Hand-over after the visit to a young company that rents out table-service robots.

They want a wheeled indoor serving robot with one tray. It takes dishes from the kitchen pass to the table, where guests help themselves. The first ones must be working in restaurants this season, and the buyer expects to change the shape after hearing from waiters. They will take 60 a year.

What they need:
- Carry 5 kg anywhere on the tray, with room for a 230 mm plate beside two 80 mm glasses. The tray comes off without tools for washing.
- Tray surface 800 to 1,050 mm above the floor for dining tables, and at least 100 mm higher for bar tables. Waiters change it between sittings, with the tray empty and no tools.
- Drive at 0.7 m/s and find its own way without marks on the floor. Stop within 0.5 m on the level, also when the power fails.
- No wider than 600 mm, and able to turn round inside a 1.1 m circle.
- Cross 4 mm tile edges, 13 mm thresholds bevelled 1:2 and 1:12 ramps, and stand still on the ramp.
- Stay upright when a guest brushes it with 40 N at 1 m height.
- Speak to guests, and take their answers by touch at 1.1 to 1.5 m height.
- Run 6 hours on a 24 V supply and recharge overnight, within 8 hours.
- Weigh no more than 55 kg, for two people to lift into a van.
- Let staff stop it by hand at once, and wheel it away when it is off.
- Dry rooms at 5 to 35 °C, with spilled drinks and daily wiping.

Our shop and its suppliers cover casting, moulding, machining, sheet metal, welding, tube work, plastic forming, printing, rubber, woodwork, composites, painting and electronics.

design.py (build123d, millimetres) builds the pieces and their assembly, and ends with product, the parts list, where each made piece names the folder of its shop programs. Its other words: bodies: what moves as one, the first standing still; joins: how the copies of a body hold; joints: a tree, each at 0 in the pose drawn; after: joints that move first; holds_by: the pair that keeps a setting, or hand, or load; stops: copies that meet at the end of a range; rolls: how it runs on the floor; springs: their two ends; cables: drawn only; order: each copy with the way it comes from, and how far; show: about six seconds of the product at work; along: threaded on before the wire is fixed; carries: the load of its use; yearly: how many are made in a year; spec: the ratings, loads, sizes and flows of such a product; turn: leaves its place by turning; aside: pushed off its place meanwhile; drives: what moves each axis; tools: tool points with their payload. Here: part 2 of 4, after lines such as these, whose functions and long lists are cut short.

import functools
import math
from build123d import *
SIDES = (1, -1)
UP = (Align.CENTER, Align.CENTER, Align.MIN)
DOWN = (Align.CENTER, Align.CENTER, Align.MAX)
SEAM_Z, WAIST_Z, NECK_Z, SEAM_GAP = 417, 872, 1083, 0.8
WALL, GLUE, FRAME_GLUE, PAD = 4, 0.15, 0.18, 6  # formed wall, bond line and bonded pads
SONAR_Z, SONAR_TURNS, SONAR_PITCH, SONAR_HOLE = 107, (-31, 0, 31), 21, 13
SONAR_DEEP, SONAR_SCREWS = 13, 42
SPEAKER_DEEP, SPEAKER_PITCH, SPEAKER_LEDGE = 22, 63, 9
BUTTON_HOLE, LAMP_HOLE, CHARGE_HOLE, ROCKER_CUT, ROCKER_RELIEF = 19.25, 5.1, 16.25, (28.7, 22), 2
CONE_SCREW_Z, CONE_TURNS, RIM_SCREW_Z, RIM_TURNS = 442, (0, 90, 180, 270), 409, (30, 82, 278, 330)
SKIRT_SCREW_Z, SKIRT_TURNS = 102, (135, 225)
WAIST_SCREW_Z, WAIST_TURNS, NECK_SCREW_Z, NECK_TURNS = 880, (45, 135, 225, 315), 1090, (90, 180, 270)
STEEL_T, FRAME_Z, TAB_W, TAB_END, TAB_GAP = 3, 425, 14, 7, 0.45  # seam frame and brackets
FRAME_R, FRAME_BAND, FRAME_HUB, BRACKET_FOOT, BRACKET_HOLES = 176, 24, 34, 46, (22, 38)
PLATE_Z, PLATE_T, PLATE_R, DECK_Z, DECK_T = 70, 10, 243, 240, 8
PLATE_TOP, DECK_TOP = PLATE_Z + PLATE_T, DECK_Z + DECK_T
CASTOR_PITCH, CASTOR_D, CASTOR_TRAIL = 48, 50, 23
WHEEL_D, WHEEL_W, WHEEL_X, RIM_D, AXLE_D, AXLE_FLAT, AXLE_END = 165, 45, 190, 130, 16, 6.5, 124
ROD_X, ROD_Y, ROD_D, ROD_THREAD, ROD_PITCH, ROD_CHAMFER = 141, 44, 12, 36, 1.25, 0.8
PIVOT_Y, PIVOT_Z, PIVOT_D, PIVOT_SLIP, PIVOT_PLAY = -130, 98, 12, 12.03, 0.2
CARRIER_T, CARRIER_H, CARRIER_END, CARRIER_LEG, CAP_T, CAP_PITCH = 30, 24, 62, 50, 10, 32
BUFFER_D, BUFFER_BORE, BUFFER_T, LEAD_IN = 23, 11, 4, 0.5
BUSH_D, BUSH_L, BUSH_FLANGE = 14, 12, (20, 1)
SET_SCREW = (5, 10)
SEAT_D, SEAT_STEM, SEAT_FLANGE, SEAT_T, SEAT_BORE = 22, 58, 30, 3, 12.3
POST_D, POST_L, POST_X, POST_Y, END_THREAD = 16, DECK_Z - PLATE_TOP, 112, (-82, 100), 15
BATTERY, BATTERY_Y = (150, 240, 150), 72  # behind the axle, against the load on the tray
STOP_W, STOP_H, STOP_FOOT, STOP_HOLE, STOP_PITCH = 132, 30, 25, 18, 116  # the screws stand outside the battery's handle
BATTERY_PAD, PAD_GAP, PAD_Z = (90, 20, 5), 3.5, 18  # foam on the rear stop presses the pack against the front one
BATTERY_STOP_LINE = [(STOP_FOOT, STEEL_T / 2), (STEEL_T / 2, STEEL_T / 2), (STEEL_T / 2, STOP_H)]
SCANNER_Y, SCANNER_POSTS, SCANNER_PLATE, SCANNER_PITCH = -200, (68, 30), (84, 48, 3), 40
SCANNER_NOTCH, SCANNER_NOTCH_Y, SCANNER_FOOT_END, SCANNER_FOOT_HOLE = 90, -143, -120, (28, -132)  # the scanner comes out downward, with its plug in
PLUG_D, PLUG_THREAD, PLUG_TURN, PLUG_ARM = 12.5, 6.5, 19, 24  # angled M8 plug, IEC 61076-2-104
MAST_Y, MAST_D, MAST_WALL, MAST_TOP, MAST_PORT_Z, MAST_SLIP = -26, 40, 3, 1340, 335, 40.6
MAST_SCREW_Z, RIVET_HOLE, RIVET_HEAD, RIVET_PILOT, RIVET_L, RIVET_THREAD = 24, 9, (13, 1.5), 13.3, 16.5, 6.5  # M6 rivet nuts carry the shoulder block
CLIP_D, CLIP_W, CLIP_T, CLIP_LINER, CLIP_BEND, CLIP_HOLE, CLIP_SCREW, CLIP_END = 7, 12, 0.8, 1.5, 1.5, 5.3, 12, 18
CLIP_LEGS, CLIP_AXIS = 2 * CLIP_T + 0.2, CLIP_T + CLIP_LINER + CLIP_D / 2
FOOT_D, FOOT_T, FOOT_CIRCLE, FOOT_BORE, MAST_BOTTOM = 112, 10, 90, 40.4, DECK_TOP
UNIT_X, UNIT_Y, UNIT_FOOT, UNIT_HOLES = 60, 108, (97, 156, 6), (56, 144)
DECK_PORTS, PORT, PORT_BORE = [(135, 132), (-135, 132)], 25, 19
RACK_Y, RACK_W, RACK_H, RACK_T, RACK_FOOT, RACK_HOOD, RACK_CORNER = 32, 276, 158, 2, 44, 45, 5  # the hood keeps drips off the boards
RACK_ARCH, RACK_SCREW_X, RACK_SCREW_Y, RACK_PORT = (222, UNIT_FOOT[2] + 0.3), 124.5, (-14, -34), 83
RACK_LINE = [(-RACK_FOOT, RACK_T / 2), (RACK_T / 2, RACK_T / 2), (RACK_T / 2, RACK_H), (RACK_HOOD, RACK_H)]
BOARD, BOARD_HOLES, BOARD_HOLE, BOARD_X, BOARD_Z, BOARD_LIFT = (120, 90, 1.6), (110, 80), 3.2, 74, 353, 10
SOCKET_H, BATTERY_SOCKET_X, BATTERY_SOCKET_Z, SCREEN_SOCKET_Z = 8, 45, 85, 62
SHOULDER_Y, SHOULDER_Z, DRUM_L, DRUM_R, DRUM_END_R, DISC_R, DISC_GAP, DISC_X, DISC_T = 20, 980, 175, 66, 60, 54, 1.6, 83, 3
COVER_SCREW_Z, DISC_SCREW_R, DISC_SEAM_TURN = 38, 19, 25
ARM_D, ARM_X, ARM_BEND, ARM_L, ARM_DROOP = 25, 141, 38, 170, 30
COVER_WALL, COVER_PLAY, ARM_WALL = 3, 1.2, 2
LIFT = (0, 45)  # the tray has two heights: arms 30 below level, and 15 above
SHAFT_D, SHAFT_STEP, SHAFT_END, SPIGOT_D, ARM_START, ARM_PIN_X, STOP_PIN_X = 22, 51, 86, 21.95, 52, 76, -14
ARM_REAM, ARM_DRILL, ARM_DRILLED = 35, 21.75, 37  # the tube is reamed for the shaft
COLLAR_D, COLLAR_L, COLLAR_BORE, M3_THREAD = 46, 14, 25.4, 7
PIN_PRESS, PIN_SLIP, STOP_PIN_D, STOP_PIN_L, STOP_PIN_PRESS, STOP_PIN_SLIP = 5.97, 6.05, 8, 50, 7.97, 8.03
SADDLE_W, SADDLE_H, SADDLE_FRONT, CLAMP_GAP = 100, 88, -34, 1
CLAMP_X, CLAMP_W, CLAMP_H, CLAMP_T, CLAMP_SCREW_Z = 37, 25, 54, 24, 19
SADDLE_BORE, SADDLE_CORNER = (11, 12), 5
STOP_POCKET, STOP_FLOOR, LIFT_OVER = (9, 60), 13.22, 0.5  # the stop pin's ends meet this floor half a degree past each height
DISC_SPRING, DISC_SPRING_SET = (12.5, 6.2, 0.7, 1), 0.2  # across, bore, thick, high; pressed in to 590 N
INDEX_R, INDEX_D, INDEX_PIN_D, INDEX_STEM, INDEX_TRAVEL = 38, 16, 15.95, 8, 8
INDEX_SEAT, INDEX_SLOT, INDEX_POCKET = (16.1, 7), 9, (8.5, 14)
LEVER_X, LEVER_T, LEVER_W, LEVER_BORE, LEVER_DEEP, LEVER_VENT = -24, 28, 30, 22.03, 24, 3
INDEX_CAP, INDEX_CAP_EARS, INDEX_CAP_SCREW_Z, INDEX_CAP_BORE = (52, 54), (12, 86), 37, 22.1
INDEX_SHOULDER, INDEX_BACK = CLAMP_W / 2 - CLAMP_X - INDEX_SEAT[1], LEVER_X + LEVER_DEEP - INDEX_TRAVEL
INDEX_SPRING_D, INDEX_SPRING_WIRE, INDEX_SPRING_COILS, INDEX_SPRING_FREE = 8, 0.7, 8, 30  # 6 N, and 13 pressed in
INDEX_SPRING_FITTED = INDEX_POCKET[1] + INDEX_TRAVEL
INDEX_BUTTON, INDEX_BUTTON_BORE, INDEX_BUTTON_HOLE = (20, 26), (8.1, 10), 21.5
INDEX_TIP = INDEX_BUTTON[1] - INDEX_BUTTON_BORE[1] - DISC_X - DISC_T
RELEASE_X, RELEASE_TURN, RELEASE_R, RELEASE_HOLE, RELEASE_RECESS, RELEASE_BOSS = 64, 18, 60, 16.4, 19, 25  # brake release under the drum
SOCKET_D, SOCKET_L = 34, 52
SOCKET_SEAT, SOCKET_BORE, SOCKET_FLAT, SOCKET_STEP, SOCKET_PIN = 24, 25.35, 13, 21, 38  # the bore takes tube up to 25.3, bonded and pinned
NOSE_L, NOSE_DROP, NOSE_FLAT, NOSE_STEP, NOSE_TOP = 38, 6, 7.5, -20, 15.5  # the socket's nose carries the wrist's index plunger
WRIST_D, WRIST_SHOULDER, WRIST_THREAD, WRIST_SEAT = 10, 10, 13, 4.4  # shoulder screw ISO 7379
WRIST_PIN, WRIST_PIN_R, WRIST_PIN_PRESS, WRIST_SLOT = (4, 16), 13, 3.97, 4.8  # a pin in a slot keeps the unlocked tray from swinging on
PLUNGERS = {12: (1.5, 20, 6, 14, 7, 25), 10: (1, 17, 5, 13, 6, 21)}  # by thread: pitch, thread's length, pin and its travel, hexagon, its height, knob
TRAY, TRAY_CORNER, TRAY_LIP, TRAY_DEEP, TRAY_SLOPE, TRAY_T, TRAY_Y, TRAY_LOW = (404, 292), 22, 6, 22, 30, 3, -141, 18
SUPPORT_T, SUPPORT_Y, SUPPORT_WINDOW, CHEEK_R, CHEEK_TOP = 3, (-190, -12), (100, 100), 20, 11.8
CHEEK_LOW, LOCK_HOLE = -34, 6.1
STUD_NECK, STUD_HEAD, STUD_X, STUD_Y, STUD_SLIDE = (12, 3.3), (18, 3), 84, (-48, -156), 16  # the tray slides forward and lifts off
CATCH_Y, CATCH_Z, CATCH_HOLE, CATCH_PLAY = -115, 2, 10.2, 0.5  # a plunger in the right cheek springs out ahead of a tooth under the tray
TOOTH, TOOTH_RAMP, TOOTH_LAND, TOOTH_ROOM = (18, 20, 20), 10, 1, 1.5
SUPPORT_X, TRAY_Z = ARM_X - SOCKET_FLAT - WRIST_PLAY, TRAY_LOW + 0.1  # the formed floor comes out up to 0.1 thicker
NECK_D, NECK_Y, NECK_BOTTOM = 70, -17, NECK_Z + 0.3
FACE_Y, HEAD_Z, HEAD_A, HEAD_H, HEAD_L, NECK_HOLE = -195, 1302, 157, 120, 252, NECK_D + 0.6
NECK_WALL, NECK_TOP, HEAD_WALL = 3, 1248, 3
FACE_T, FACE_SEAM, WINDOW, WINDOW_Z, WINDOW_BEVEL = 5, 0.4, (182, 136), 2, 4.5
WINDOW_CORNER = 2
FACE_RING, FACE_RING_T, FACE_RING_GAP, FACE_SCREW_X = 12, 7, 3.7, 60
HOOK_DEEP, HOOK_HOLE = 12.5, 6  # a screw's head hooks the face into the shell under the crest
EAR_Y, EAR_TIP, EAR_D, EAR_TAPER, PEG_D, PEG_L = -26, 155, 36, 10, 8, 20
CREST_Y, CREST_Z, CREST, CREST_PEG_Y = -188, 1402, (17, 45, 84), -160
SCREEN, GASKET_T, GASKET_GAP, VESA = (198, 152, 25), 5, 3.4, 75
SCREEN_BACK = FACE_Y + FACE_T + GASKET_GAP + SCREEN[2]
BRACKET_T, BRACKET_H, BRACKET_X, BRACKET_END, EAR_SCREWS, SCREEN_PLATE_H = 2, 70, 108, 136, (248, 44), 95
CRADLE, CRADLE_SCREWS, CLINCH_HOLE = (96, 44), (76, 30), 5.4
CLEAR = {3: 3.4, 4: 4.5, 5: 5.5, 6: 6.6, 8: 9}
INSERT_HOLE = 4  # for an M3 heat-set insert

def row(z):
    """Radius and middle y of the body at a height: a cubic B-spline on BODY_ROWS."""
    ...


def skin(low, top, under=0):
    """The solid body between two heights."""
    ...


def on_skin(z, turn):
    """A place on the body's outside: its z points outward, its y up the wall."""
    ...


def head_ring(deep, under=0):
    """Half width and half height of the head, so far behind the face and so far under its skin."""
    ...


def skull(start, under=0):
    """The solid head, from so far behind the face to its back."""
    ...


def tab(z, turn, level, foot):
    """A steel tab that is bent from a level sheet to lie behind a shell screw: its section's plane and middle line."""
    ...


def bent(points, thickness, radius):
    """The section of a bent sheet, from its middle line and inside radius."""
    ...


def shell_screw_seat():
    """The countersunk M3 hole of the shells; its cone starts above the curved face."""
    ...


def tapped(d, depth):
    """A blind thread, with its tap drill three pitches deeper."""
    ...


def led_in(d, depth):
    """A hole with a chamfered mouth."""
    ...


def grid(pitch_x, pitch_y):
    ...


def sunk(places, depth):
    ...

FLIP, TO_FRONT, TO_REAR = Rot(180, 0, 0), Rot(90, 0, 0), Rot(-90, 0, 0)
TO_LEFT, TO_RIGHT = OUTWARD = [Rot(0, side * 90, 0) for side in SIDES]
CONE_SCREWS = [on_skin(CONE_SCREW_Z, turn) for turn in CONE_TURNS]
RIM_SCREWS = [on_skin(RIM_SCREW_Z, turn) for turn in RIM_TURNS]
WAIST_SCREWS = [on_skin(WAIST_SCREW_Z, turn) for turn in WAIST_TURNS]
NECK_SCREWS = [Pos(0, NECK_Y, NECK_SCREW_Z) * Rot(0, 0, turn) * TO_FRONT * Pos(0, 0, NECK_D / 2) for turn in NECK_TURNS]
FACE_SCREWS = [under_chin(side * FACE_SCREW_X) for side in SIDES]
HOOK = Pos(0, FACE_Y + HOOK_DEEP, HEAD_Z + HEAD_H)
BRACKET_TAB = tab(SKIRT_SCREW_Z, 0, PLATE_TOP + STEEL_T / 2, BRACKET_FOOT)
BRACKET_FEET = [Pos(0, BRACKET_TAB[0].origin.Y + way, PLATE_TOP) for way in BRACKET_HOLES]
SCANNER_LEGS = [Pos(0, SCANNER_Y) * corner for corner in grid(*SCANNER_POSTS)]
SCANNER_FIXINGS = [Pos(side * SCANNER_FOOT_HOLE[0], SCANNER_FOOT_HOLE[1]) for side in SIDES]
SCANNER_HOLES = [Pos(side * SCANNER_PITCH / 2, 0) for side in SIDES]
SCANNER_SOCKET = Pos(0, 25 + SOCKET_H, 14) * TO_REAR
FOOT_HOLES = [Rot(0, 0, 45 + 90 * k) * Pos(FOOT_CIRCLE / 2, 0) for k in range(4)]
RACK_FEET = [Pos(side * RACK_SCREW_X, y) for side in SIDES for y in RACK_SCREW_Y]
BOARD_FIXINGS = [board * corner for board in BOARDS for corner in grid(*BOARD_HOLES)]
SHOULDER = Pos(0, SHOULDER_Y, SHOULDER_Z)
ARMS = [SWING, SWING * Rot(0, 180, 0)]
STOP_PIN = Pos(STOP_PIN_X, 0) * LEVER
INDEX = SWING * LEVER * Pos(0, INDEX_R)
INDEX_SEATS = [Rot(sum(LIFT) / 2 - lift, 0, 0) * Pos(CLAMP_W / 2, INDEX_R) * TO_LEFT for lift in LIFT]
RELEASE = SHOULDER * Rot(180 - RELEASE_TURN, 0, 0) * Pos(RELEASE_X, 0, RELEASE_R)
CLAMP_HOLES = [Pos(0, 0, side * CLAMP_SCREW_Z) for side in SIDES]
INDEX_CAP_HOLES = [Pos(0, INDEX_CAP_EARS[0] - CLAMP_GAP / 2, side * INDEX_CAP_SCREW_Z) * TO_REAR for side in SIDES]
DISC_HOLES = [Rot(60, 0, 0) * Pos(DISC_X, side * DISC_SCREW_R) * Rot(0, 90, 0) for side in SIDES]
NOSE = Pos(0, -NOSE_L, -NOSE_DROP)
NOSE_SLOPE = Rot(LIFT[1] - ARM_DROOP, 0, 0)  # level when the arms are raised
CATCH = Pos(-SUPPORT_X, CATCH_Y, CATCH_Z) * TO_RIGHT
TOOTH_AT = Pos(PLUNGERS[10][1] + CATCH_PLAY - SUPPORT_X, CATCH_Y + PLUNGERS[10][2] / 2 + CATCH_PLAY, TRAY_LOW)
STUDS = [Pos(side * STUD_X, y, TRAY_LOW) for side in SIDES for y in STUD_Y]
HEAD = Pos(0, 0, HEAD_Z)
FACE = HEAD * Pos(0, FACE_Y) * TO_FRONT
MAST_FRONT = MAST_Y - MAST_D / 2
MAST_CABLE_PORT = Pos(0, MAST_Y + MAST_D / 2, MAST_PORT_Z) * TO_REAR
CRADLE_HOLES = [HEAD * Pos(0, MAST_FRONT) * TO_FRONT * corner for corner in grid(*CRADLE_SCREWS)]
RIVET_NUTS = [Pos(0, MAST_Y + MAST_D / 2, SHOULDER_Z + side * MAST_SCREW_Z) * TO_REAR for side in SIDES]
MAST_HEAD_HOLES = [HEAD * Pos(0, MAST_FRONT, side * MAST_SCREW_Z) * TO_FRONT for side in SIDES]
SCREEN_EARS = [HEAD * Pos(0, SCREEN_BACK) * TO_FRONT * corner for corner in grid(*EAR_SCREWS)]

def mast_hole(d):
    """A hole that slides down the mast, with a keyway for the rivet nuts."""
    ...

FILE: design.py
def make_spring_seat():
    """Guides the spring; on a rear rod its lower end backs the upper buffer."""
    with BuildPart() as seat:
        Cylinder(SEAT_FLANGE / 2, SEAT_T, align=UP)
        Cylinder(SEAT_D / 2, SEAT_STEM, align=DOWN)
        chamfer(seat.edges().sort_by(Axis.Z)[0], LEAD_IN)
        Hole(SEAT_BORE / 2)
    return seat.part


def make_battery_stop():
    with BuildPart() as stop:
        extrude(Plane.YZ * bent(BATTERY_STOP_LINE, STEEL_T, STEEL_T), amount=STOP_W / 2, both=True)
        with Locations(*[(side * STOP_PITCH / 2, STOP_HOLE) for side in SIDES]):
            Hole(CLEAR[4] / 2)
    return stop.part


def make_battery_pad():
    with BuildPart() as pad:
        with BuildSketch():
            RectangleRounded(*BATTERY_PAD[:2], 3)
        extrude(amount=BATTERY_PAD[2])
    return pad.part


def make_skirt_bracket():
    plane, line = BRACKET_TAB
    with BuildPart() as bracket:
        extrude(plane * bent(line, STEEL_T, STEEL_T), amount=TAB_W / 2, both=True)
        with Locations(*BRACKET_FEET):
            Hole(CLEAR[4] / 2, 2 * STEEL_T)
        with Locations(on_skin(SKIRT_SCREW_Z, 0)):
            Hole(1.5, 10)
    return bracket.part


def frame_tabs():
    return [tab(CONE_SCREW_Z, turn, FRAME_Z, 30) for turn in CONE_TURNS] + [tab(RIM_SCREW_Z, turn, FRAME_Z, 30) for turn in RIM_TURNS]


def frame_web():
    with BuildSketch() as web:
        with Locations((0, row(FRAME_Z)[1])):
            Circle(FRAME_R)
            Circle(FRAME_R - FRAME_BAND, mode=Mode.SUBTRACT)
        with Locations((0, MAST_Y)):
            for angle in (45, -45):
                Rectangle(2 * (FRAME_R - FRAME_BAND / 2), FRAME_BAND, rotation=angle)
            Circle(FRAME_HUB)
        add(mast_hole(MAST_SLIP + 0.4), mode=Mode.SUBTRACT)
        with Locations((0, row(FRAME_Z)[1])):
            Circle(FRAME_R, mode=Mode.INTERSECT)
    return web.sketch


def make_seam_frame():
    """Centres skirt and cone on the mast and ties them together."""
    with BuildPart() as frame:
        extrude(Pos(0, 0, FRAME_Z) * frame_web(), amount=STEEL_T / 2, both=True)
        for plane, line in frame_tabs():
            extrude(plane * bent(line, STEEL_T, STEEL_T), amount=TAB_W / 2, both=True)
        with Locations(*CONE_SCREWS, *RIM_SCREWS):
            Hole(1.5, 8)
    return frame.part


def make_scanner_plate():
    with BuildPart() as plate:
        with BuildSketch():
            RectangleRounded(*SCANNER_PLATE[:2], 5)
        extrude(amount=SCANNER_PLATE[2])
        with GridLocations(*SCANNER_POSTS, 2, 2):
            Hole(CLEAR[4] / 2)
        with Locations(*SCANNER_HOLES):
            Hole(CLEAR[3] / 2)
    return plate.part


def make_scanner_foot():
    front = SCANNER_Y - SCANNER_PLATE[1] / 2
    with BuildPart() as foot:
        with BuildSketch():
            with Locations((0, front)):
                RectangleRounded(SCANNER_PLATE[0], SCANNER_FOOT_END - front, 5, align=(Align.CENTER, Align.MIN))
        extrude(amount=STEEL_T)
        for places, d in ((SCANNER_LEGS, 4), (SCANNER_FIXINGS, 6)):
            with Locations(*places):
                Hole(CLEAR[d] / 2)
    return foot.part


def make_mast():
    with BuildPart() as mast:
        with Locations((0, MAST_Y, MAST_BOTTOM)):
            Cylinder(MAST_D / 2, MAST_TOP - MAST_BOTTOM, align=UP)
            Hole(MAST_D / 2 - MAST_WALL)
        with Locations(*RIVET_NUTS):
            Hole(RIVET_HOLE / 2, 8)
        with Locations(*MAST_HEAD_HOLES):  # M5
            Hole(2.5, 8)
        with Locations(MAST_CABLE_PORT):
            Hole(PORT / 2, 12)
    return mast.part


def make_mast_foot():
    with BuildPart() as foot:
        Cylinder(FOOT_D / 2, FOOT_T, align=UP)
        Hole(FOOT_BORE / 2)
        with Locations(*FOOT_HOLES):
            Hole(4)
    return foot.part


def rack_holes():
    """Holes in the board rack's upright: x, height, diameter."""
    return [(p.position.X, p.position.Z - DECK_TOP, 4.2) for p in BOARD_FIXINGS] + [(0, RACK_PORT, PORT)]


def make_board_rack():
    with BuildPart() as rack:
        extrude(Plane.YZ * bent(RACK_LINE, RACK_T, RACK_T), amount=RACK_W / 2, both=True)
        fillet(rack.edges().filter_by(Axis.Z).group_by(Axis.Y)[-1], RACK_CORNER)
        Box(RACK_ARCH[0], 3 * RACK_FOOT, RACK_ARCH[1], align=UP, mode=Mode.SUBTRACT)
        with Locations(*RACK_FEET):
            Hole(CLEAR[4] / 2, 2 * RACK_T)
        for x, z, d in rack_holes():
            with Locations(Pos(x, 0, z) * TO_REAR):
                Hole(d / 2, 2 * RACK_T)
    return rack.part


def make_board():
    """The outline of the power board and of the control board."""
    with BuildPart() as board:
        with BuildSketch():
            Rectangle(*BOARD[:2])
        extrude(amount=BOARD[2])
        with GridLocations(*BOARD_HOLES, 2, 2):
            Hole(BOARD_HOLE / 2)
    return board.part


def make_power_board():
    return make_board()


def make_control_board():
    return make_board()


# ---------------------------------------------------------------- shoulder, arms and tray

@functools.cache
def drum(under=0, length=DRUM_L):
    """The crowned barrel of the shoulder."""
    with BuildPart() as barrel:
        with BuildSketch(Plane.XY.offset(SHOULDER_Z)):
            with BuildLine():
                half, end = DRUM_L / 2, SHOULDER_Y + DRUM_END_R - under
                ThreePointArc((-half, end), (0, SHOULDER_Y + DRUM_R - under), (half, end))
                Polyline((half, end), (half, SHOULDER_Y), (-half, SHOULDER_Y), (-half, end))
            make_face()
            Rectangle(length, 300, mode=Mode.INTERSECT)
        revolve(axis=Axis(SHOULDER.position, (1, 0, 0)))
        if not under:
            fillet(barrel.edges().filter_by(GeomType.CIRCLE).filter_by(lambda e: abs(e.radius - DRUM_END_R) < 0.01), 2)
    return barrel.part


def make_shoulder_housing():
    low = WAIST_Z + SEAM_GAP / 2
    with BuildPart() as boss:  # backs the sunk seat of the brake release
        with Locations(RELEASE * Pos(0, 0, -WALL)):
            Cylinder(RELEASE_BOSS / 2, 3 * WALL, align=UP)
        add(drum(1), mode=Mode.INTERSECT)
    with BuildPart() as housing:
        add(drum())
        split(bisect_by=Plane.XZ.offset(-SHOULDER_Y), keep=Keep.TOP)
        add(skin(low, NECK_Z))
        add(skin(low - 1, NECK_Z - WALL, WALL), mode=Mode.SUBTRACT)
        add(drum(COVER_WALL, DRUM_L - 12), mode=Mode.SUBTRACT)
        with Locations(*[SHOULDER * Rot(0, side * 90, 0) * Pos(0, 0, DRUM_L / 2) for side in SIDES]):
            Hole(DISC_R + DISC_GAP, 7)
        with Locations((0, NECK_Y, NECK_Z)):  # spigot for the neck
            Cylinder(NECK_D / 2 - NECK_WALL - 0.2, 2 * (NECK_SCREW_Z - NECK_Z), align=UP)
        chamfer(housing.edges().sort_by(Axis.Z)[-1], 1)
        with Locations((0, MAST_Y, NECK_Z)):
            Hole(MAST_SLIP / 2, 20)
        with Locations(*sunk(NECK_SCREWS, NECK_WALL)):  # resin doesn't melt: these inserts are bonded
            Hole(INSERT_HOLE / 2 + 0.1, 7)
        with Locations(*WAIST_SCREWS):
            add(shell_screw_seat(), mode=Mode.SUBTRACT)
        add(boss.part)
        with Locations(RELEASE):
            Hole(RELEASE_HOLE / 2, 2 * COVER_WALL)
            Cylinder(RELEASE_RECESS / 2, 2 * COVER_WALL, align=UP, mode=Mode.SUBTRACT)
    return housing.part


def make_shoulder_cover():
    seats = [SHOULDER * Pos(0, -CLAMP_GAP / 2, side * COVER_SCREW_Z) * TO_REAR for side in SIDES]
    with BuildPart() as lip:  # enters the housing
        add(drum(COVER_WALL + COVER_PLAY, DRUM_L - 20))
        add(drum(COVER_WALL + COVER_PLAY + 2), mode=Mode.SUBTRACT)
        with Locations(SHOULDER):
            Box(DRUM_L, 8, 3 * DRUM_R, mode=Mode.INTERSECT)
    with BuildPart() as bosses:
        with Locations(*seats):
            Cylinder(5.5, DRUM_R, align=UP)
        add(drum(1), mode=Mode.INTERSECT)
    with BuildPart() as cover:
        add(drum())
        add(drum(COVER_WALL + COVER_PLAY + 1.7, DRUM_L - 12), mode=Mode.SUBTRACT)
        with Locations(SHOULDER * Rot(0, 90, 0)):
            Hole(DISC_R + DISC_GAP, DRUM_L)
        split(bisect_by=Plane.XZ.offset(-SHOULDER_Y - 0.2), keep=Keep.BOTTOM)
        add([lip.part, bosses.part])
        with Locations(*seats):
            Hole(CLEAR[3] / 2, 10)
            with Locations((0, 0, 6)):
                Cylinder(3.4, DRUM_R, align=UP, mode=Mode.SUBTRACT)
    return cover.part


def lever_pocket():
    with BuildSketch() as pocket:
        with Locations((LEVER_X + LEVER_T / 2, 0)):
            RectangleRounded(LEVER_T + 6, LEVER_W + 4, 3.2)
    return pocket.sketch


def cap_threads():
    """x and z of the screws of the clamp and of the index cap."""
    return [(x, side * z) for x, z in ((CLAMP_X, CLAMP_SCREW_Z), (-CLAMP_X, -INDEX_CAP_SCREW_Z)) for side in SIDES]


def make_shoulder_block():
    """Saddles the mast and beds the cross shaft, whose axis is x."""
    rear = -CLAMP_GAP / 2
    with BuildPart() as block:
        with Locations((0, rear)):
            Box(SADDLE_W, rear - SADDLE_FRONT, SADDLE_H, align=(Align.CENTER, Align.MAX, Align.CENTER))
        fillet(block.edges().filter_by(Axis.Y), SADDLE_CORNER)
        with Locations((0, MAST_Y - SHOULDER_Y)):
            Hole(MAST_D / 2)
        with Locations(Rot(0, 90, 0)):
            Hole(SHAFT_D / 2)
        with BuildSketch(Plane.XZ):
            with Locations((STOP_PIN_X, 0)):
                SlotOverall(*STOP_POCKET[::-1], rotation=90)
        extrude(amount=STOP_FLOOR, mode=Mode.SUBTRACT)
        extrude(Plane.XZ * lever_pocket(), amount=LEVER_W / 2 + 1, mode=Mode.SUBTRACT)
        with Locations(*[Pos(0, rear, side * MAST_SCREW_Z) * TO_REAR for side in SIDES]):
            CounterBoreHole(CLEAR[6] / 2, SADDLE_BORE[0] / 2, SADDLE_BORE[1])
        with Locations(*[SHOULDER.inverse() * nut for nut in RIVET_NUTS]):  # their heads pilot the block
            Hole(RIVET_PILOT / 2, RIVET_HEAD[1])
        with Locations(*[Pos(x, rear, z) * TO_REAR for x, z in cap_threads()]):
            tapped(6, END_THREAD)
        with Locations(*[Pos(0, rear, side * COVER_SCREW_Z) * TO_REAR for side in SIDES]):
            tapped(3, M3_THREAD)
    return block.part


def clamp_outline():
    with BuildSketch() as outline:
        with Locations((CLAMP_GAP / 2, 0)):
            Rectangle(CLAMP_T, CLAMP_H, align=(Align.MIN, Align.CENTER))
        chamfer(outline.vertices().group_by(Axis.X)[-1], 2)
        Circle(SHAFT_D / 2, mode=Mode.SUBTRACT)
    return outline.sketch


def make_shoulder_clamp():
    with BuildPart() as clamp:
        extrude(Plane.YZ * clamp_outline(), amount=CLAMP_W / 2, both=True)
        with Locations(*[hole * TO_REAR for hole in CLAMP_HOLES]):
            Hole(CLEAR[6] / 2)
    return clamp.part

def index_cap_outline():
    with BuildSketch() as outline:
        with Locations((-CLAMP_GAP / 2, 0)):
            for size in (INDEX_CAP, INDEX_CAP_EARS):
                Rectangle(*size, align=(Align.MIN, Align.CENTER))
        fillet(outline.vertices().group_by(Axis.X)[-1], INDEX_D)
        fillet(outline.vertices().sort_by_distance((INDEX_CAP_EARS[0], 0, 0))[:2], 4.2)
        with Locations((-SHAFT_D / 2, 0)):
            SlotCenterToCenter(SHAFT_D, INDEX_CAP_BORE, mode=Mode.SUBTRACT)
    return outline.sketch


def index_slot():
    with BuildSketch() as slot:
        with BuildLine(mode=Mode.PRIVATE) as way:
            CenterArc((0, 0), INDEX_R, -sum(LIFT) / 2, sum(LIFT))
        SlotArc(way.line.edges()[0], INDEX_SLOT)
    return slot.sketch


def make_index_cap():
    """The shaft's right bearing. The index pin's stem runs in its slot, and its body enters a seat at either end."""
    with BuildPart() as cap:
        extrude(Plane.YZ * index_cap_outline(), amount=CLAMP_W / 2, both=True)
        extrude(Plane.YZ * index_slot(), amount=CLAMP_W, both=True, mode=Mode.SUBTRACT)
        with Locations(*INDEX_SEATS):
            led_in(*INDEX_SEAT)
        with Locations(*INDEX_CAP_HOLES):
            Hole(CLEAR[6] / 2)
    return cap.part


def lever_outline():
    with BuildSketch() as outline:
        with Locations((INDEX_R / 2, 0)):
            SlotCenterToCenter(INDEX_R, LEVER_W)
    return outline.sketch


def make_index_lever():
    """The stop pin keys it to the cross shaft."""
    with BuildPart() as lever:
        extrude(Plane.YZ.offset(LEVER_X) * lever_outline(), amount=LEVER_T)
        with Locations(Pos(LEVER_X, 0) * TO_RIGHT):
            led_in(LEVER_BORE, LEVER_T)
        with Locations(Pos(LEVER_X, INDEX_R) * TO_RIGHT):
            led_in(INDEX_D, LEVER_DEEP)
            Hole(LEVER_VENT / 2)
        with Locations((STOP_PIN_X, 0)):
            Hole(STOP_PIN_SLIP / 2)
    return lever.part


def make_index_pin():
    with BuildPart() as pin:
        with Locations(Pos(INDEX_BACK, 0) * TO_LEFT):
            Cylinder(INDEX_PIN_D / 2, INDEX_BACK - INDEX_SHOULDER, align=DOWN)
            chamfer(pin.edges().sort_by(Axis.X)[0], LEAD_IN)
            Cylinder(INDEX_STEM / 2, INDEX_BACK - INDEX_TIP, align=DOWN)
            chamfer([pin.edges().sort_by(Axis.X)[k] for k in (0, -1)], LEAD_IN)
            Hole(INDEX_POCKET[0] / 2, INDEX_POCKET[1])
    return pin.part


def make_index_spring():
    return make_sleeve(INDEX_SPRING_D, INDEX_SPRING_D - 2 * INDEX_SPRING_WIRE, INDEX_SPRING_FITTED)


def make_index_button():
    """Bonded on the pin's stem, level with the disc; its face is at z = 0."""
    with BuildPart() as button:
        Cylinder(INDEX_BUTTON[0] / 2, INDEX_BUTTON[1], align=UP)
        chamfer(button.edges().filter_by(GeomType.CIRCLE), 2 * LEAD_IN)
        with Locations((0, 0, INDEX_BUTTON[1])):
            Hole(INDEX_BUTTON_BORE[0] / 2, INDEX_BUTTON_BORE[1])
    return button.part


def make_cross_shaft():
    with BuildPart() as shaft:
        Cylinder(SPIGOT_D / 2, 2 * SHAFT_END, rotation=(0, 90, 0))
        chamfer(shaft.edges().filter_by(GeomType.CIRCLE), 2 * LEAD_IN)
        Cylinder(SHAFT_D / 2, 2 * SHAFT_STEP, rotation=(0, 90, 0))
        with Locations(*[Pos(side * ARM_PIN_X, 0) for side in SIDES]):
            Hole(PIN_PRESS / 2)
        with Locations(STOP_PIN):
            Hole(STOP_PIN_PRESS / 2)
    return shaft.part


def make_arm():
    with BuildPart() as arm:
        with BuildLine() as path:
            FilletPolyline((ARM_START, 0), (ARM_X, 0), (ARM_X, SOCKET_SEAT - ARM_L), radius=ARM_BEND)
        with BuildSketch(Plane.YZ.offset(ARM_START)):
            Circle(ARM_D / 2)
            Circle(ARM_D / 2 - ARM_WALL, mode=Mode.SUBTRACT)
        sweep(path=path.line)
        with Locations(Pos(ARM_START, 0) * Rot(0, -90, 0)):
            Hole(SHAFT_D / 2, ARM_REAM)
            Hole(ARM_DRILL / 2, ARM_DRILLED)
        with Locations((ARM_PIN_X, 0), (ARM_X, SOCKET_PIN - ARM_L)):
            Hole(PIN_SLIP / 2)
    return arm.part


def make_arm_collar():
    """Pinned with the arm; carries the shoulder disc."""
    with BuildPart() as collar:
        with Locations(Pos(DISC_X, 0) * Rot(0, 90, 0)):
            Cylinder(COLLAR_D / 2, COLLAR_L, align=DOWN)
            Hole(COLLAR_BORE / 2)
        chamfer(collar.edges().filter_by(GeomType.CIRCLE), LEAD_IN)
        with Locations((ARM_PIN_X, 0)):
            Hole(PIN_SLIP / 2)
        with Locations(*DISC_HOLES):
            tapped(3, M3_THREAD)
    return collar.part


def disc_blank():
    with BuildPart() as disc:
        with Locations(Pos(DISC_X, 0) * TO_LEFT):
            Cylinder(DISC_R, DISC_T, align=UP)
            Hole(ARM_D / 2 + 0.3)
        with Locations(*DISC_HOLES):
            Hole(CLEAR[3] / 2)
    return disc.part


def make_shoulder_disc():
    """The left one, with a seam from the arm to its rear edge."""
    with BuildPart() as disc:
        add(disc_blank())
        with Locations(Pos(DISC_X, 0) * Rot(DISC_SEAM_TURN, 0, 0)):
            Box(3 * DISC_T, 2 * DISC_R, SEAM_GAP, align=(Align.CENTER, Align.MIN, Align.CENTER), mode=Mode.SUBTRACT)
    return disc.part


def make_button_disc():
    """The right one, with a hole for the index button."""
    with BuildPart() as disc:
        add(disc_blank())
        with Locations(ARMS[1].inverse() * INDEX * Pos(-DISC_X, 0) * TO_RIGHT):
            Hole(INDEX_BUTTON_HOLE / 2)
    return disc.part


def make_tray_socket():
    """The wrist's axis is x; the arm comes from +y. Both sides are alike, so that one socket serves both arms."""
    with BuildPart() as socket:
        with BuildSketch():
            with BuildLine():
                r, bore = SOCKET_D / 2, SOCKET_BORE / 2
                CenterArc((0, -NOSE_L), r, -90, 90)
                Polyline((r, -NOSE_L), (r, SOCKET_L - 2 * LEAD_IN), (r - 2 * LEAD_IN, SOCKET_L), (bore + LEAD_IN, SOCKET_L), (bore, SOCKET_L - LEAD_IN),
                         (bore, SOCKET_SEAT), (0, SOCKET_SEAT), (0, -NOSE_L - r))
            make_face()
        revolve(axis=Axis.Y)
        for flat, step in ((SOCKET_FLAT, SOCKET_STEP), (NOSE_FLAT, NOSE_STEP)):
            with Locations(*[out * Pos(0, step, flat) for out in OUTWARD]):
                Box(SOCKET_D, 2 * SOCKET_L, r, align=(Align.CENTER, Align.MAX, Align.MIN), mode=Mode.SUBTRACT)
        split(bisect_by=Plane(NOSE_SLOPE).offset(NOSE_TOP), keep=Keep.BOTTOM)
        with Locations(*[out * Pos(0, 0, SOCKET_FLAT) for out in OUTWARD]):
            Hole(WRIST_D / 2, WRIST_SEAT)
        for place, d in ((Pos(), 8), (NOSE, 12), (Pos(0, WRIST_PIN_R), WRIST_PIN_PRESS)):
            with Locations(place * TO_LEFT):
                Hole(d / 2)
        with Locations((0, SOCKET_PIN)):
            Hole(PIN_PRESS / 2)
    return socket.part


def cheek_outline(top):
    """A cheek of the tray support about the wrist, up to a height."""
    front, rear = SUPPORT_Y
    with BuildSketch() as cheek:
        Polygon((front, top), (front, 1), (-CHEEK_R * 2, CHEEK_LOW), (-CHEEK_R, CHEEK_LOW), (0, -CHEEK_R), (0, CHEEK_TOP),
                (rear + 3, CHEEK_TOP), (rear + 3, 9), (rear, 9), (rear, top), align=None)
        fillet([v for v in cheek.vertices() if v.Y < 2 and v.X < 0], 6)
        with BuildSketch(mode=Mode.PRIVATE) as lobe:
            Circle(CHEEK_R)
            with Locations((0, CHEEK_TOP)):
                Rectangle(CHEEK_R, 60, align=(Align.MIN, Align.MAX), mode=Mode.INTERSECT)
        add(lobe.sketch)
        with BuildLine(mode=Mode.PRIVATE) as way:
            CenterArc((0, 0), WRIST_PIN_R, ARM_DROOP - LIFT[1], LIFT[1] - LIFT[0])
        SlotArc(way.line.edges()[0], WRIST_SLOT, mode=Mode.SUBTRACT)
    return cheek.sketch


def cheek_holes():
    """Reamed after bending: the pivot, and a hole for the plunger at each height."""
    holes = [(Pos(), WRIST_D)] + [(Rot(ARM_DROOP - lift, 0, 0) * NOSE, LOCK_HOLE) for lift in LIFT]
    return [(place * out * Pos(0, 0, SUPPORT_X), d) for out in OUTWARD for place, d in holes]


def support_window():
    with BuildSketch() as window:
        with Locations((0, sum(SUPPORT_Y) / 2)):
            RectangleRounded(*SUPPORT_WINDOW, 20)
        with Locations(*[(stud.position.X, stud.position.Y - STUD_SLIDE) for stud in STUDS]):  # keyholes for the tray's studs
            Circle(STUD_HEAD[0] / 2 + 0.5)
            with Locations((0, STUD_SLIDE / 2)):
                SlotCenterToCenter(STUD_SLIDE, STUD_NECK[0] + 0.4, rotation=90)
        with Locations((TOOTH_AT.position.X + TOOTH[0] / 2, TOOTH_AT.position.Y + (TOOTH[1] - STUD_SLIDE) / 2)):
            RectangleRounded(TOOTH[0] + 2 * TOOTH_ROOM, TOOTH[1] + STUD_SLIDE + 2 * TOOTH_ROOM, TOOTH_ROOM)
    return window.sketch


def make_tray_support():
    x, z, fold = SUPPORT_X - SUPPORT_T / 2, TRAY_LOW - SUPPORT_T / 2, TRAY_LOW - 2 * SUPPORT_T
    with BuildPart() as support:
        section = bent([(-x, fold - 1), (-x, z), (x, z), (x, fold - 1)], SUPPORT_T, SUPPORT_T)
        extrude(Plane.XZ.offset(-SUPPORT_Y[1]) * section, amount=SUPPORT_Y[1] - SUPPORT_Y[0], dir=(0, -1, 0))
        for side in SIDES:
            extrude(Plane.YZ.offset(side * x) * cheek_outline(fold), amount=SUPPORT_T / 2, both=True)
        extrude(Pos(0, 0, z) * support_window(), amount=SUPPORT_T, both=True, mode=Mode.SUBTRACT)
        for place, d in [*cheek_holes(), (CATCH, CATCH_HOLE)]:
            with Locations(place):
                Hole(d / 2, 2 * SUPPORT_T)
    return support.part


def tooth_outline():
    with BuildSketch() as outline:
        Polygon((0, 0), (TOOTH[0], 0), TOOTH[:2], (TOOTH_RAMP, TOOTH[1]), (0, TOOTH_LAND), align=None)
    return outline.sketch


def make_tray_tooth():
    """Bonded under the tray. Its ramp pushes the plunger back as the tray slides home, and its square face holds it there."""
    with BuildPart() as tooth:
        extrude(tooth_outline(), amount=-TOOTH[2])
    return tooth.part


def make_tray_stud():
    """Bonded under the tray, with the support as its jig."""
    with BuildPart() as stud:
        Cylinder(STUD_NECK[0] / 2, STUD_NECK[1], align=DOWN)
        with Locations((0, 0, -STUD_NECK[1])):
            Cylinder(STUD_HEAD[0] / 2, STUD_HEAD[1], align=DOWN)
        chamfer(stud.faces().sort_by(Axis.Z)[1:].filter_by(GeomType.PLANE)[0].outer_wire().edges(), LEAD_IN)
    return stud.part


def tray_dish(out):
    """The tray's hollow, grown by so much."""
    grow = out / math.cos(math.radians(TRAY_SLOPE)) - TRAY_LIP
    with BuildPart() as dish:
        with BuildSketch(Plane.XY.offset(TRAY_DEEP)):
            RectangleRounded(TRAY[0] + 2 * grow, TRAY[1] + 2 * grow, TRAY_CORNER + grow)
        extrude(amount=-(TRAY_DEEP - TRAY_T + out), taper=TRAY_SLOPE)
        fillet(dish.faces().sort_by(Axis.Z)[0].edges(), 4 + out)
    return dish.part


def make_tray():
    with BuildPart() as tray:
        with BuildSketch(Plane.XY.offset(TRAY_DEEP)):
            RectangleRounded(*TRAY, TRAY_CORNER)
        extrude(amount=-TRAY_T)
        add(tray_dish(TRAY_T))
        add(tray_dish(0), mode=Mode.SUBTRACT)
    return tray.part


# ---------------------------------------------------------------- neck and head

def make_neck_sleeve():
    with BuildPart() as neck:
        with Locations((0, NECK_Y, NECK_BOTTOM)):
            Cylinder(NECK_D / 2, NECK_TOP - NECK_BOTTOM, align=UP)
            Hole(NECK_D / 2 - NECK_WALL)
        with Locations(*NECK_SCREWS):
            add(shell_screw_seat(), mode=Mode.SUBTRACT)
    return neck.part


def peg_places():
    """Where the ears and the crest enter the head."""
    ears = [Pos(side * head_ring(EAR_Y - FACE_Y)[0], EAR_Y, HEAD_Z) * Rot(0, side * 90, 0) for side in SIDES]
    return ears + [Pos(0, CREST_PEG_Y, HEAD_Z + head_ring(CREST_PEG_Y - FACE_Y)[1])]


def make_head_shell():
    with BuildPart() as head:
        add(skull(FACE_T + FACE_SEAM))
        add(skull(FACE_T - 1, HEAD_WALL), mode=Mode.SUBTRACT)
        with Locations((0, NECK_Y, HEAD_Z - HEAD_H)):
            Hole(NECK_HOLE / 2, HEAD_H - 30)
        with Locations(*peg_places()):
            Hole(PEG_D / 2, 10)
        with Locations(HOOK):
            Hole(HOOK_HOLE / 2, 10)
        with Locations(*FACE_SCREWS):
            add(shell_screw_seat(), mode=Mode.SUBTRACT)
    return head.part


def make_ear():
    root = 115
    with BuildPart() as ear:
        with BuildSketch(Plane((EAR_TIP, EAR_Y, HEAD_Z), x_dir=(0, 1, 0), z_dir=(1, 0, 0))):
            Circle(EAR_D / 2)
        extrude(amount=root - EAR_TIP, taper=-EAR_TAPER)
        with Locations(Pos(EAR_TIP, EAR_Y, HEAD_Z) * Rot(0, 90, 0)):
            Hole(EAR_D / 2 - 3.5, 3)
        fillet(ear.edges().filter_by(GeomType.CIRCLE).group_by(Axis.X)[-1], 1.2)
        add(skull(FACE_T - 1, -GLUE), mode=Mode.SUBTRACT)
        with Locations(peg_places()[0]):
            Cylinder(PEG_D / 2 - 0.15, PEG_L)
    return ear.part


def make_crest():
    wide, high, long = CREST
    with BuildPart() as crest:
        for angle in range(0, 81, 10):
            with BuildSketch(Plane((0, CREST_Y + long * math.sin(math.radians(angle)), CREST_Z), x_dir=(0, 0, -1), z_dir=(0, 1, 0))):
                Ellipse(high * math.cos(math.radians(angle)), wide * math.cos(math.radians(angle)))
        loft()
        with BuildSketch(Plane.XZ.offset(-CREST_Y)):
            with Locations((0, CREST_Z)):
                Ellipse(wide - 2.5, high - 3)
        extrude(amount=-2.5, mode=Mode.SUBTRACT)
        add(skull(FACE_T - 1, -GLUE), mode=Mode.SUBTRACT)
        with Locations(peg_places()[2]):
            Cylinder(PEG_D / 2 - 0.15, 10)
    return crest.part


def make_face_plate():
    """Lies on its back, with the head's middle at the origin."""
    with BuildPart() as face:
        with BuildSketch():
            Ellipse(HEAD_A, HEAD_H)
        extrude(amount=-FACE_T)
        with BuildSketch(Plane.XY.offset(-FACE_T)):  # ring that enters the shell
            Ellipse(HEAD_A - FACE_RING_GAP, HEAD_H - FACE_RING_GAP)
            Ellipse(HEAD_A - FACE_RING_GAP - FACE_RING_T, HEAD_H - FACE_RING_GAP - FACE_RING_T, mode=Mode.SUBTRACT)
        extrude(amount=-FACE_RING)
        with BuildSketch(Plane.XY.offset(-WINDOW_BEVEL)) as window:
            with Locations((0, WINDOW_Z)):
                RectangleRounded(*WINDOW, WINDOW_CORNER)
        extrude(window.sketch, amount=-FACE_T, mode=Mode.SUBTRACT)
        extrude(window.sketch, amount=WINDOW_BEVEL, taper=-45, mode=Mode.SUBTRACT)
        with Locations(*face_inserts()):
            Hole(INSERT_HOLE / 2, FACE_RING_T + 1)
    return face.part


def face_inserts():
    return sunk([FACE.inverse() * screw for screw in [*FACE_SCREWS, HOOK]], FACE_RING_GAP)


def make_screen_gasket():
    with BuildPart() as gasket:
        with BuildSketch():
            RectangleRounded(SCREEN[0] - 2, SCREEN[1] - 2, 5)
            RectangleRounded(WINDOW[0] + 2, WINDOW[1] + 2, 2, mode=Mode.SUBTRACT)
        extrude(amount=GASKET_T)
    return gasket.part


def head_bracket_line():
    back, front = MAST_FRONT - BRACKET_T / 2, SCREEN_BACK + 1.5 * BRACKET_T
    return [(-BRACKET_END, front), (-BRACKET_X, front), (-BRACKET_X, back), (BRACKET_X, back), (BRACKET_X, front), (BRACKET_END, front)]


def make_head_bracket():
    with BuildPart() as bracket:
        extrude(HEAD * bent(head_bracket_line(), BRACKET_T, BRACKET_T), amount=BRACKET_H / 2, both=True)
        for places, d in ((CRADLE_HOLES, CLEAR[4]), (MAST_HEAD_HOLES, CLEAR[5]), (SCREEN_EARS, CLINCH_HOLE)):
            with Locations(*places):
                Hole(d / 2, 3 * BRACKET_T)
    return bracket.part


def make_screen_plate():
    x, y = BRACKET_END, SCREEN_PLATE_H / 2
    with BuildPart() as plate:
        with BuildSketch() as outline:
            half = [(VESA, -y), (x, -BRACKET_H / 2), (x, BRACKET_H / 2), (VESA, y)]
            Polygon(*half, *[(-a, -b) for a, b in half], align=None)
            fillet(outline.vertices(), 5)
            RectangleRounded(50, 50, 8, mode=Mode.SUBTRACT)
        extrude(amount=-BRACKET_T)
        with Locations(*grid(*EAR_SCREWS), *[Pos(0, WINDOW_Z) * corner for corner in grid(VESA, VESA)]):  # VESA 75
            Hole(CLEAR[4] / 2)
    return plate.part


# ---------------------------------------------------------------- bought units

def make_motor_stator():
    """Axle, shoulder, brake magnet and wound stator of a 6.5 inch hub motor; z points out of the robot."""
    with BuildPart() as stator:
        with Locations((0, 0, AXLE_END - WHEEL_X)):
            Cylinder(AXLE_D / 2, WHEEL_X - AXLE_END + 19, align=UP)
        with Locations((0, 0, ROD_X + CARRIER_T / 2 - WHEEL_X)):
            Cylinder(11, 10, align=UP)
            with Locations((AXLE_FLAT, 0)):
                Box(5, AXLE_D, 40, align=(Align.MIN, Align.CENTER, Align.MAX), mode=Mode.SUBTRACT)
        with Locations((0, 0, -WHEEL_W / 2 - 0.5)):
            Cylinder(38, 5, align=DOWN)
        with BuildSketch():
            Circle(53)
            with PolarLocations(46, 27):
                Rectangle(16, 3, mode=Mode.SUBTRACT)
        extrude(amount=13, both=True)
        with Locations((0, 0, AXLE_END - WHEEL_X)):  # the lead comes out of the hollow axle
            Hole(4, 50)
    return stator.part


def make_motor_rotor():
    with BuildPart() as rotor:
        with BuildSketch(Plane.XZ):
            r, h, bore = RIM_D / 2, WHEEL_W / 2, AXLE_D / 2 + 0.03
            Polygon((bore, -h), (20, -h), (24, 2 - h), (r - 8, 2 - h), (r - 6, -h), (r, -h), (r, h), (r - 6, h), (r - 10, h - 3), (24, h - 3), (18, h), (0, h),
                    (0, 19.5), (bore, 19.5), (bore, 13.2), (18, 13.2), (22, 16), (54, 16), (54, -16), (22, -16), (18, -13.2), (bore, -13.2), align=None)
        revolve(axis=Axis.Z)
        with Locations((0, 0, 2 - WHEEL_W / 2)):
            with PolarLocations(RIM_D / 2 - 13, 6):
                Cylinder(3.5, 2, align=DOWN)
    return rotor.part


def make_tyre():
    with BuildPart() as tyre:
        Cylinder(WHEEL_D / 2, WHEEL_W)
        fillet(tyre.edges().filter_by(GeomType.CIRCLE), 10)
        Hole(RIM_D / 2)
        with Locations((0, 0, -7), (0, 0, 7)):
            Torus(WHEEL_D / 2, 1.5, mode=Mode.SUBTRACT)
    return tyre.part


def make_castor_plate():
    with BuildPart() as plate:
        with BuildSketch():
            RectangleRounded(60, 60, 5)
            with GridLocations(CASTOR_PITCH, CASTOR_PITCH, 2, 2):
                Circle(3.1, mode=Mode.SUBTRACT)
        extrude(amount=-2)
        with Locations((0, 0, -2)):  # upper ball race and king pin
            Cone(18.4, 14.4, 3.6, align=DOWN)
            Cylinder(4, 10.2, align=DOWN)
        with Locations((0, 0, -12.2)):
            Cone(3.6, 5.8, 1.8, align=DOWN)
    return plate.part


CASTOR_AXLE = Pos(-CASTOR_TRAIL, 0, CASTOR_D / 2 - PLATE_Z) * TO_FRONT


def make_castor_fork():
    with BuildPart() as fork:
        with BuildSketch(Plane.YZ):
            with Locations((0, -10 - PLATE_Z)):
                RectangleRounded(29, 2 * PLATE_Z, 5)
                RectangleRounded(25, 2 * PLATE_Z - 4, 3, mode=Mode.SUBTRACT)
        extrude(amount=CASTOR_D, both=True)
        with BuildSketch(Plane.XZ):
            with Locations((CASTOR_AXLE.position.X, CASTOR_AXLE.position.Z)):
                Circle(7.8)
            with Locations((0, -14)):
                Rectangle(40, 8)
            make_hull()
        extrude(amount=CASTOR_D, both=True, mode=Mode.INTERSECT)
        with Locations((0, 0, -10)):  # lower ball race
            Cone(20, 18.4, 4.3, align=UP)
            Hole(4.1, 12)
        with Locations(CASTOR_AXLE):
            Cylinder(3, 38)
        with BuildSketch(*[Plane(CASTOR_AXLE).offset(side * 16.45) for side in SIDES]):
            RegularPolygon(4.8, 6, major_radius=False)
        extrude(amount=1.95, both=True)
    return fork.part


def make_castor_wheel():
    with BuildPart() as wheel:
        with Locations(CASTOR_AXLE):
            Cylinder(CASTOR_D / 2, 20)
        fillet(wheel.edges().filter_by(GeomType.CIRCLE), 3.2)
        with Locations(*[CASTOR_AXLE * Pos(0, 0, side * 10) for side in SIDES]):
            Hole(16.5, 6)
        with Locations(CASTOR_AXLE):
            Cylinder(7.4, 24.6)
            Hole(3.1)
    return wheel.part


def make_battery():
    with BuildPart() as battery:
        Box(*BATTERY, align=UP)
        fillet(battery.edges(), 4)
        with Locations((BATTERY_SOCKET_X, BATTERY[1] / 2, BATTERY_SOCKET_Z)):  # one socket for load and charge
            Box(18, 2 * SOCKET_H, 10)
        with BuildSketch(Plane.XY.offset(STOP_H + 10)):  # handle
            with Locations((0, BATTERY[1] / 2)):
                RectangleRounded(90, 50, 10)
                RectangleRounded(80, 40, 5, mode=Mode.SUBTRACT)
        extrude(amount=10)
    return battery.part


def make_scanner():
    with BuildPart() as scanner:
        with BuildSketch():
            RectangleRounded(50, 50, 8)
        extrude(amount=30)
        with Locations((0, 0, 30)):
            Cone(25, 23, 35, align=UP)
        fillet(scanner.edges().sort_by(Axis.Z)[-1], 2)
        with Locations(SCANNER_SOCKET):
            Cylinder(5, SOCKET_H, align=DOWN)
            Hole(4, PLUG_THREAD + LEAD_IN)
        with Locations(*SCANNER_HOLES):
            Hole(1.5, 7)
    return scanner.part


def make_scanner_plug():
    with BuildPart() as plug:
        Cylinder(4, PLUG_TURN, align=UP)
        with Locations((0, 0, PLUG_TURN)):
            Cylinder(5, PLUG_TURN - PLUG_THREAD, align=DOWN)
            Cylinder(PLUG_D / 2, PLUG_D)
        with Locations(Pos(0, 0, PLUG_TURN) * TO_LEFT):
            Cylinder(PLUG_D / 2 - 0.8, PLUG_ARM, align=UP)
    return plug.part


def make_sonar_board():
    """Its socket takes the plug from the side, along the board."""
    with BuildPart() as board:
        with Locations((0, 0, -SONAR_DEEP)):
            Box(SONAR_SCREWS + 8, 22, 1.6, align=DOWN)
            Box(12, 6, 7, align=DOWN)
            with GridLocations(SONAR_SCREWS, 0, 2, 1):
                Hole(1.25)
    return board.part


def make_sonar_eye():
    with BuildPart() as eye:
        with Locations((0, 0, -SONAR_DEEP)):
            Cylinder(SONAR_HOLE / 2 - 0.2, SONAR_DEEP - 1, align=UP)
        with Locations((0, 0, -1)):
            Hole(SONAR_HOLE / 2 - 1, 0.6)
    return eye.part


def make_speaker_frame():
    with BuildPart() as frame:
        with BuildSketch(Plane.XZ):  # basket and magnet
            Polygon((0, -35), (25, -35), (25, -21), (28, -21), (35.9, -1), (35, -1), (27.1, -20.2), (0, -20.2), align=None)
        revolve(axis=Axis.Z)
        with BuildSketch():
            RectangleRounded(78, 78, 8)
            Circle(35, mode=Mode.SUBTRACT)
            with GridLocations(SPEAKER_PITCH, SPEAKER_PITCH, 2, 2):
                Circle(2, mode=Mode.SUBTRACT)
        extrude(amount=-1)
        with Locations((0, 27, -21)):  # solder tags
            Box(10, 10, 1, align=DOWN)
    return frame.part


def make_speaker_cone():
    with BuildPart() as cone:
        with BuildSketch(Plane.XZ):
            line = [(0, -14), (9, -17.5), (29, 0), (32, 2), (35, 0), (38, 0)]
            Polygon(*line, *[(r, z + 0.6) for r, z in line[::-1]], align=None)
        revolve(axis=Axis.Z)
    return cone.part


def finned_case(height, sockets):
    """A closed unit on a flange, with fins and a row of sockets (x, y) on top."""
    with BuildPart() as case:
        Box(*UNIT_FOOT, align=UP)
        Box(UNIT_FOOT[0], UNIT_HOLES[1] - 16, height, align=UP)
        with Locations((0, 0, height)):
            with GridLocations(7, 0, 7, 1):
                Box(4, UNIT_FOOT[1], 8, align=DOWN, mode=Mode.SUBTRACT)
        with Locations(*[(x, y, height) for x, y in sockets]):
            Box(12, 16, SOCKET_H, align=UP)
        with GridLocations(*UNIT_HOLES, 2, 2):
            Hole(CLEAR[4] / 2)
    return case.part


def make_screen():
    with BuildPart() as screen:
        with BuildSketch():
            RectangleRounded(*SCREEN[:2], 6)
        extrude(amount=SCREEN[2])
        with GridLocations(VESA, VESA, 2, 2):
            Hole(2, 8)
        with Locations((0, SCREEN_SOCKET_Z)):  # USB-C
            Box(14, 8, SOCKET_H, align=DOWN)
    return screen.part


def make_button_body(barrel, head, cap, thread_l, depth, pins=3):
    with BuildPart() as body:
        Cylinder(head / 2, 2, align=UP)
        chamfer(body.edges().sort_by(Axis.Z)[-1], 0.8)
        Cylinder(barrel / 2, thread_l, align=DOWN)
        Cylinder(barrel / 2 - 1, depth, align=DOWN)
        with GridLocations(barrel / 4, 0, pins, 1):
            Box(0.5, 2.8, depth + 7, align=DOWN)
        with Locations((0, 0, 2)):
            Hole(cap / 2 + 0.1, 5.1)
    return body.part


def make_button_cap(d):
    with BuildPart() as cap:
        with Locations((0, 0, -0.5)):
            Cylinder(d / 2, 2.8, align=UP)
        fillet(cap.edges().sort_by(Axis.Z)[-1], 0.25)
    return cap.part


def make_stop_button():
    """A mushroom head on its stem."""
    with BuildPart() as button:
        with Locations((0, 0, 7)):
            Cylinder(20, 12, align=UP)
        fillet(button.edges().sort_by(Axis.Z)[-1], 5)
        with Locations((0, 0, -0.5)):
            Cylinder(7.25, 10, align=UP)
    return button.part


def make_plunger_body(d):
    pitch, length, pin, flats, high, _ = PLUNGERS[d]
    with BuildPart() as body:
        Cylinder(d / 2, length, align=DOWN)
        chamfer(body.edges().sort_by(Axis.Z)[0], 0.6 * pitch)
        with BuildSketch():
            RegularPolygon(flats / 2, 6, major_radius=False)
        extrude(amount=high)
        Hole(pin / 2)
    return body.part


def make_plunger(d):
    """Pin and knob of an index plunger, with the pin out."""
    _, length, pin, _, high, knob = PLUNGERS[d]
    low, r = high + 0.3, knob / 2
    with BuildPart() as plunger:
        with BuildSketch(Plane.XZ) as section:
            Polygon((0, low), (0.6 * r, low), (0.6 * r, low + 0.5 * r), (r, low + 1.1 * r), (r, low + knob - 1), (0, low + knob - 1), align=None)
            fillet([v for v in section.vertices() if v.X > 1 and v.Y > low + 1], 0.4 * r)
        revolve(axis=Axis.Z)
        with Locations((0, 0, low)):
            Cylinder(pin / 2 - 0.02, low + length + pin, align=DOWN)
        chamfer(plunger.edges().sort_by(Axis.Z)[0], 0.08 * pin)
    return plunger.part


def make_wrist_screw():
    """Its shoulder stands on z = 0."""
    with BuildPart() as screw:
        Cylinder(WRIST_D / 2 - 0.015, WRIST_SHOULDER, align=UP)
        Cylinder(4, WRIST_THREAD, align=DOWN)
        with Locations((0, 0, WRIST_SHOULDER)):
            Cylinder(8, 7, align=UP)
        chamfer([screw.edges().sort_by(Axis.Z)[k] for k in (0, -1)], 0.7)
        with BuildSketch(screw.faces().sort_by(Axis.Z)[-1]):
            RegularPolygon(2.5, 6, major_radius=False)
        extrude(amount=-4.2, mode=Mode.SUBTRACT)
    return screw.part


def make_bush():
    with BuildPart() as bush:
        Cylinder(BUSH_FLANGE[0] / 2, BUSH_FLANGE[1], align=UP)
        Cylinder(BUSH_D / 2, BUSH_L - BUSH_FLANGE[1], align=DOWN)
        chamfer(bush.edges().sort_by(Axis.Z)[0], LEAD_IN)
        Hole(PIVOT_D / 2 + 0.03)
    return bush.part


def make_disc_spring():
    """Drawn unloaded."""
    across, bore, thick, high = DISC_SPRING
    with BuildPart() as disc:
        with BuildSketch(Plane.XZ):
            Polygon((across / 2, 0), (across / 2, thick), (bore / 2, high), (bore / 2, high - thick), align=None)
        revolve(axis=Axis.Z)
    return disc.part


def make_charge_socket():
    with BuildPart() as socket:
        Cylinder(10, 2, align=UP)
        Cylinder(7.5, 5, align=UP)
        fillet(socket.edges().sort_by(Axis.Z)[-1], 2)
        Cylinder(8, 14, align=DOWN)
        with PolarLocations(3.8, 3):
            Cylinder(1, 19, align=DOWN)
    return socket.part

def make_rocker_housing():
    with BuildPart() as housing:
        with BuildSketch():
            RectangleRounded(31, 25, 1)
        extrude(amount=2.2)
        Box(ROCKER_CUT[0] - 0.4, ROCKER_CUT[1] - 0.3, 17, align=DOWN)
        with BuildSketch(Plane.XZ):  # snap wedges
            end = ROCKER_CUT[0] / 2 - 0.3
            Polygon((end, -WALL - 0.45), (end, -13), (end + 0.9, -WALL - 0.6), align=None)
            mirror(about=Plane.YZ)
        extrude(amount=5, both=True)
        with Locations((0, 0, -5.6)):
            Box(26.2, 20.3, 10, align=UP, mode=Mode.SUBTRACT)
        with Locations(Pos(0, 0, 1.1) * TO_FRONT):
            Hole(0.65, 10.6)
        with Locations((0, 0, -17)):
            with GridLocations(10, 11, 2, 2):
                Box(0.8, 6.3, 9, align=DOWN)
    return housing.part


def make_rocker():
    with BuildPart() as rocker:
        with BuildSketch(Plane(Pos(0, 0, 1.1) * Rot(0, -8, 0) * TO_FRONT)):
            Circle(12.9)
            Polygon((0, 1.4), (-13, 3.2), (-13, -2), (13, -2), (13, 3.2), align=None, mode=Mode.INTERSECT)
        extrude(amount=10, both=True)
        with Locations(Pos(0, 0, 1.1) * TO_FRONT):
            Cylinder(0.6, 21.1)
    return rocker.part


def make_lamp():
    with BuildPart() as lamp:
        Cylinder(2.5, 8.6, align=UP)
        fillet(lamp.edges().sort_by(Axis.Z)[-1], 2.4)
        Cylinder(2.9, 1, align=UP)
        Box(3, 0.5, 4, align=DOWN)
    return lamp.part


def make_grommet(panel, lip):
    with BuildPart() as grommet:
        with Locations((0, 0, 1), (0, 0, -panel - 1)):
            Cylinder(PORT / 2 + lip, 2)
        fillet(grommet.edges().filter_by(GeomType.CIRCLE), 0.8)
        Cylinder(PORT / 2, panel, align=DOWN)
        Hole(PORT_BORE / 2)
    return grommet.part


def make_mast_bush():
    with BuildPart() as bush:
        Cylinder(MAST_D / 2 - 0.5, 3, align=UP)
        Cylinder(MAST_D / 2 - MAST_WALL, 10, align=DOWN)
        Hole(13)
        fillet(bush.edges().group_by(Axis.Z)[-1], 1.5)
    return bush.part


def make_rivet_nut():
    """Drawn before it is set."""
    with BuildPart() as nut:
        Cylinder(RIVET_HEAD[0] / 2, RIVET_HEAD[1], align=UP)
        Cylinder(RIVET_HOLE / 2 - 0.05, RIVET_L, align=DOWN)
        chamfer(nut.edges().sort_by(Axis.Z)[0], 0.4)
        Hole(3)
        Hole(3.6, RIVET_L - RIVET_THREAD)
    return nut.part


def make_clip_band():
    """A P-clip; the cable runs along y."""
    loop, bend, upper = CLIP_AXIS - CLIP_T / 2, CLIP_BEND + CLIP_T / 2, CLIP_LEGS - CLIP_T / 2
    fall = math.degrees(math.asin((CLIP_AXIS - upper - bend) / (loop + bend)))
    root = (loop + bend) * math.cos(math.radians(fall))
    with BuildPart() as band:
        with BuildLine(Plane.XZ) as path:
            Line((CLIP_END, CLIP_T / 2), (0, CLIP_T / 2))
            CenterArc((0, CLIP_AXIS), loop, -90, -270 - fall)
            CenterArc((root, upper + bend), bend, 180 - fall, 90 + fall)
            Line((root, upper), (CLIP_END, upper))
        with BuildSketch(Plane((CLIP_END, 0, CLIP_T / 2), x_dir=(0, 1, 0), z_dir=(-1, 0, 0))):
            Rectangle(CLIP_W, CLIP_T)
        sweep(path=path.line)
        with Locations((CLIP_SCREW, 0)):
            Hole(CLIP_HOLE / 2)
        fillet(band.edges().filter_by(Axis.Z).group_by(Axis.X)[-1], 0.4 * CLIP_W)
    return band.part


def make_clip_liner():
    with BuildPart() as liner:
        with BuildSketch(Plane.YZ) as channel:  # grips the band's edges
            with Locations((0, CLIP_LINER / 2)):
                Rectangle(CLIP_W + 2.4, 2 * CLIP_T + CLIP_LINER)
            with Locations((0, CLIP_T / 2)):
                Rectangle(CLIP_W + 0.1, CLIP_T + 0.1, mode=Mode.SUBTRACT)
            with Locations((0, -0.5)):
                Rectangle(CLIP_W - 4, 1.2, mode=Mode.SUBTRACT)
        extrude(amount=4.36)
        revolve(channel.sketch, axis=Axis((0, 0, CLIP_AXIS), (0, 1, 0)), revolution_arc=278)
        split(bisect_by=Plane.XY)
    return liner.part


def make_sleeve(outer, bore, length, edge=0.0):
    """A bush, washer, pressed-in standoff or dowel, from z = 0 up."""
    with BuildPart() as sleeve:
        Cylinder(outer / 2, length, align=UP)
        if edge:
            chamfer(sleeve.edges().filter_by(GeomType.CIRCLE), edge)
        if bore:
            Hole(bore / 2)
    return sleeve.part


def make_set_screw():
    d, length = SET_SCREW
    with BuildPart() as screw:
        Cylinder(d / 2, length, align=DOWN)
        chamfer(screw.edges().sort_by(Axis.Z)[0], 0.6)
        with BuildSketch():
            RegularPolygon(d / 4, 6, major_radius=False)
        extrude(amount=-3.9, mode=Mode.SUBTRACT)
    return screw.part


def make_insert(d, length):
    with BuildPart() as insert:
        Cylinder(d / 2 + 0.5, length, align=DOWN)
        Hole(d / 2)
    return insert.part


def make_clinch_nut():
    with BuildPart() as nut:
        Cylinder(3.95, 2, align=UP)
        Cylinder(2.7, 0.9, align=DOWN)
        Hole(2)
    return nut.part


def make_nut(d, flats, height, z=0):
    with BuildPart() as nut:
        with BuildSketch(Plane.XY.offset(z)):
            RegularPolygon(flats / 2, 6, major_radius=False)
            Circle(d / 2, mode=Mode.SUBTRACT)
        extrude(amount=height)
    return nut.part
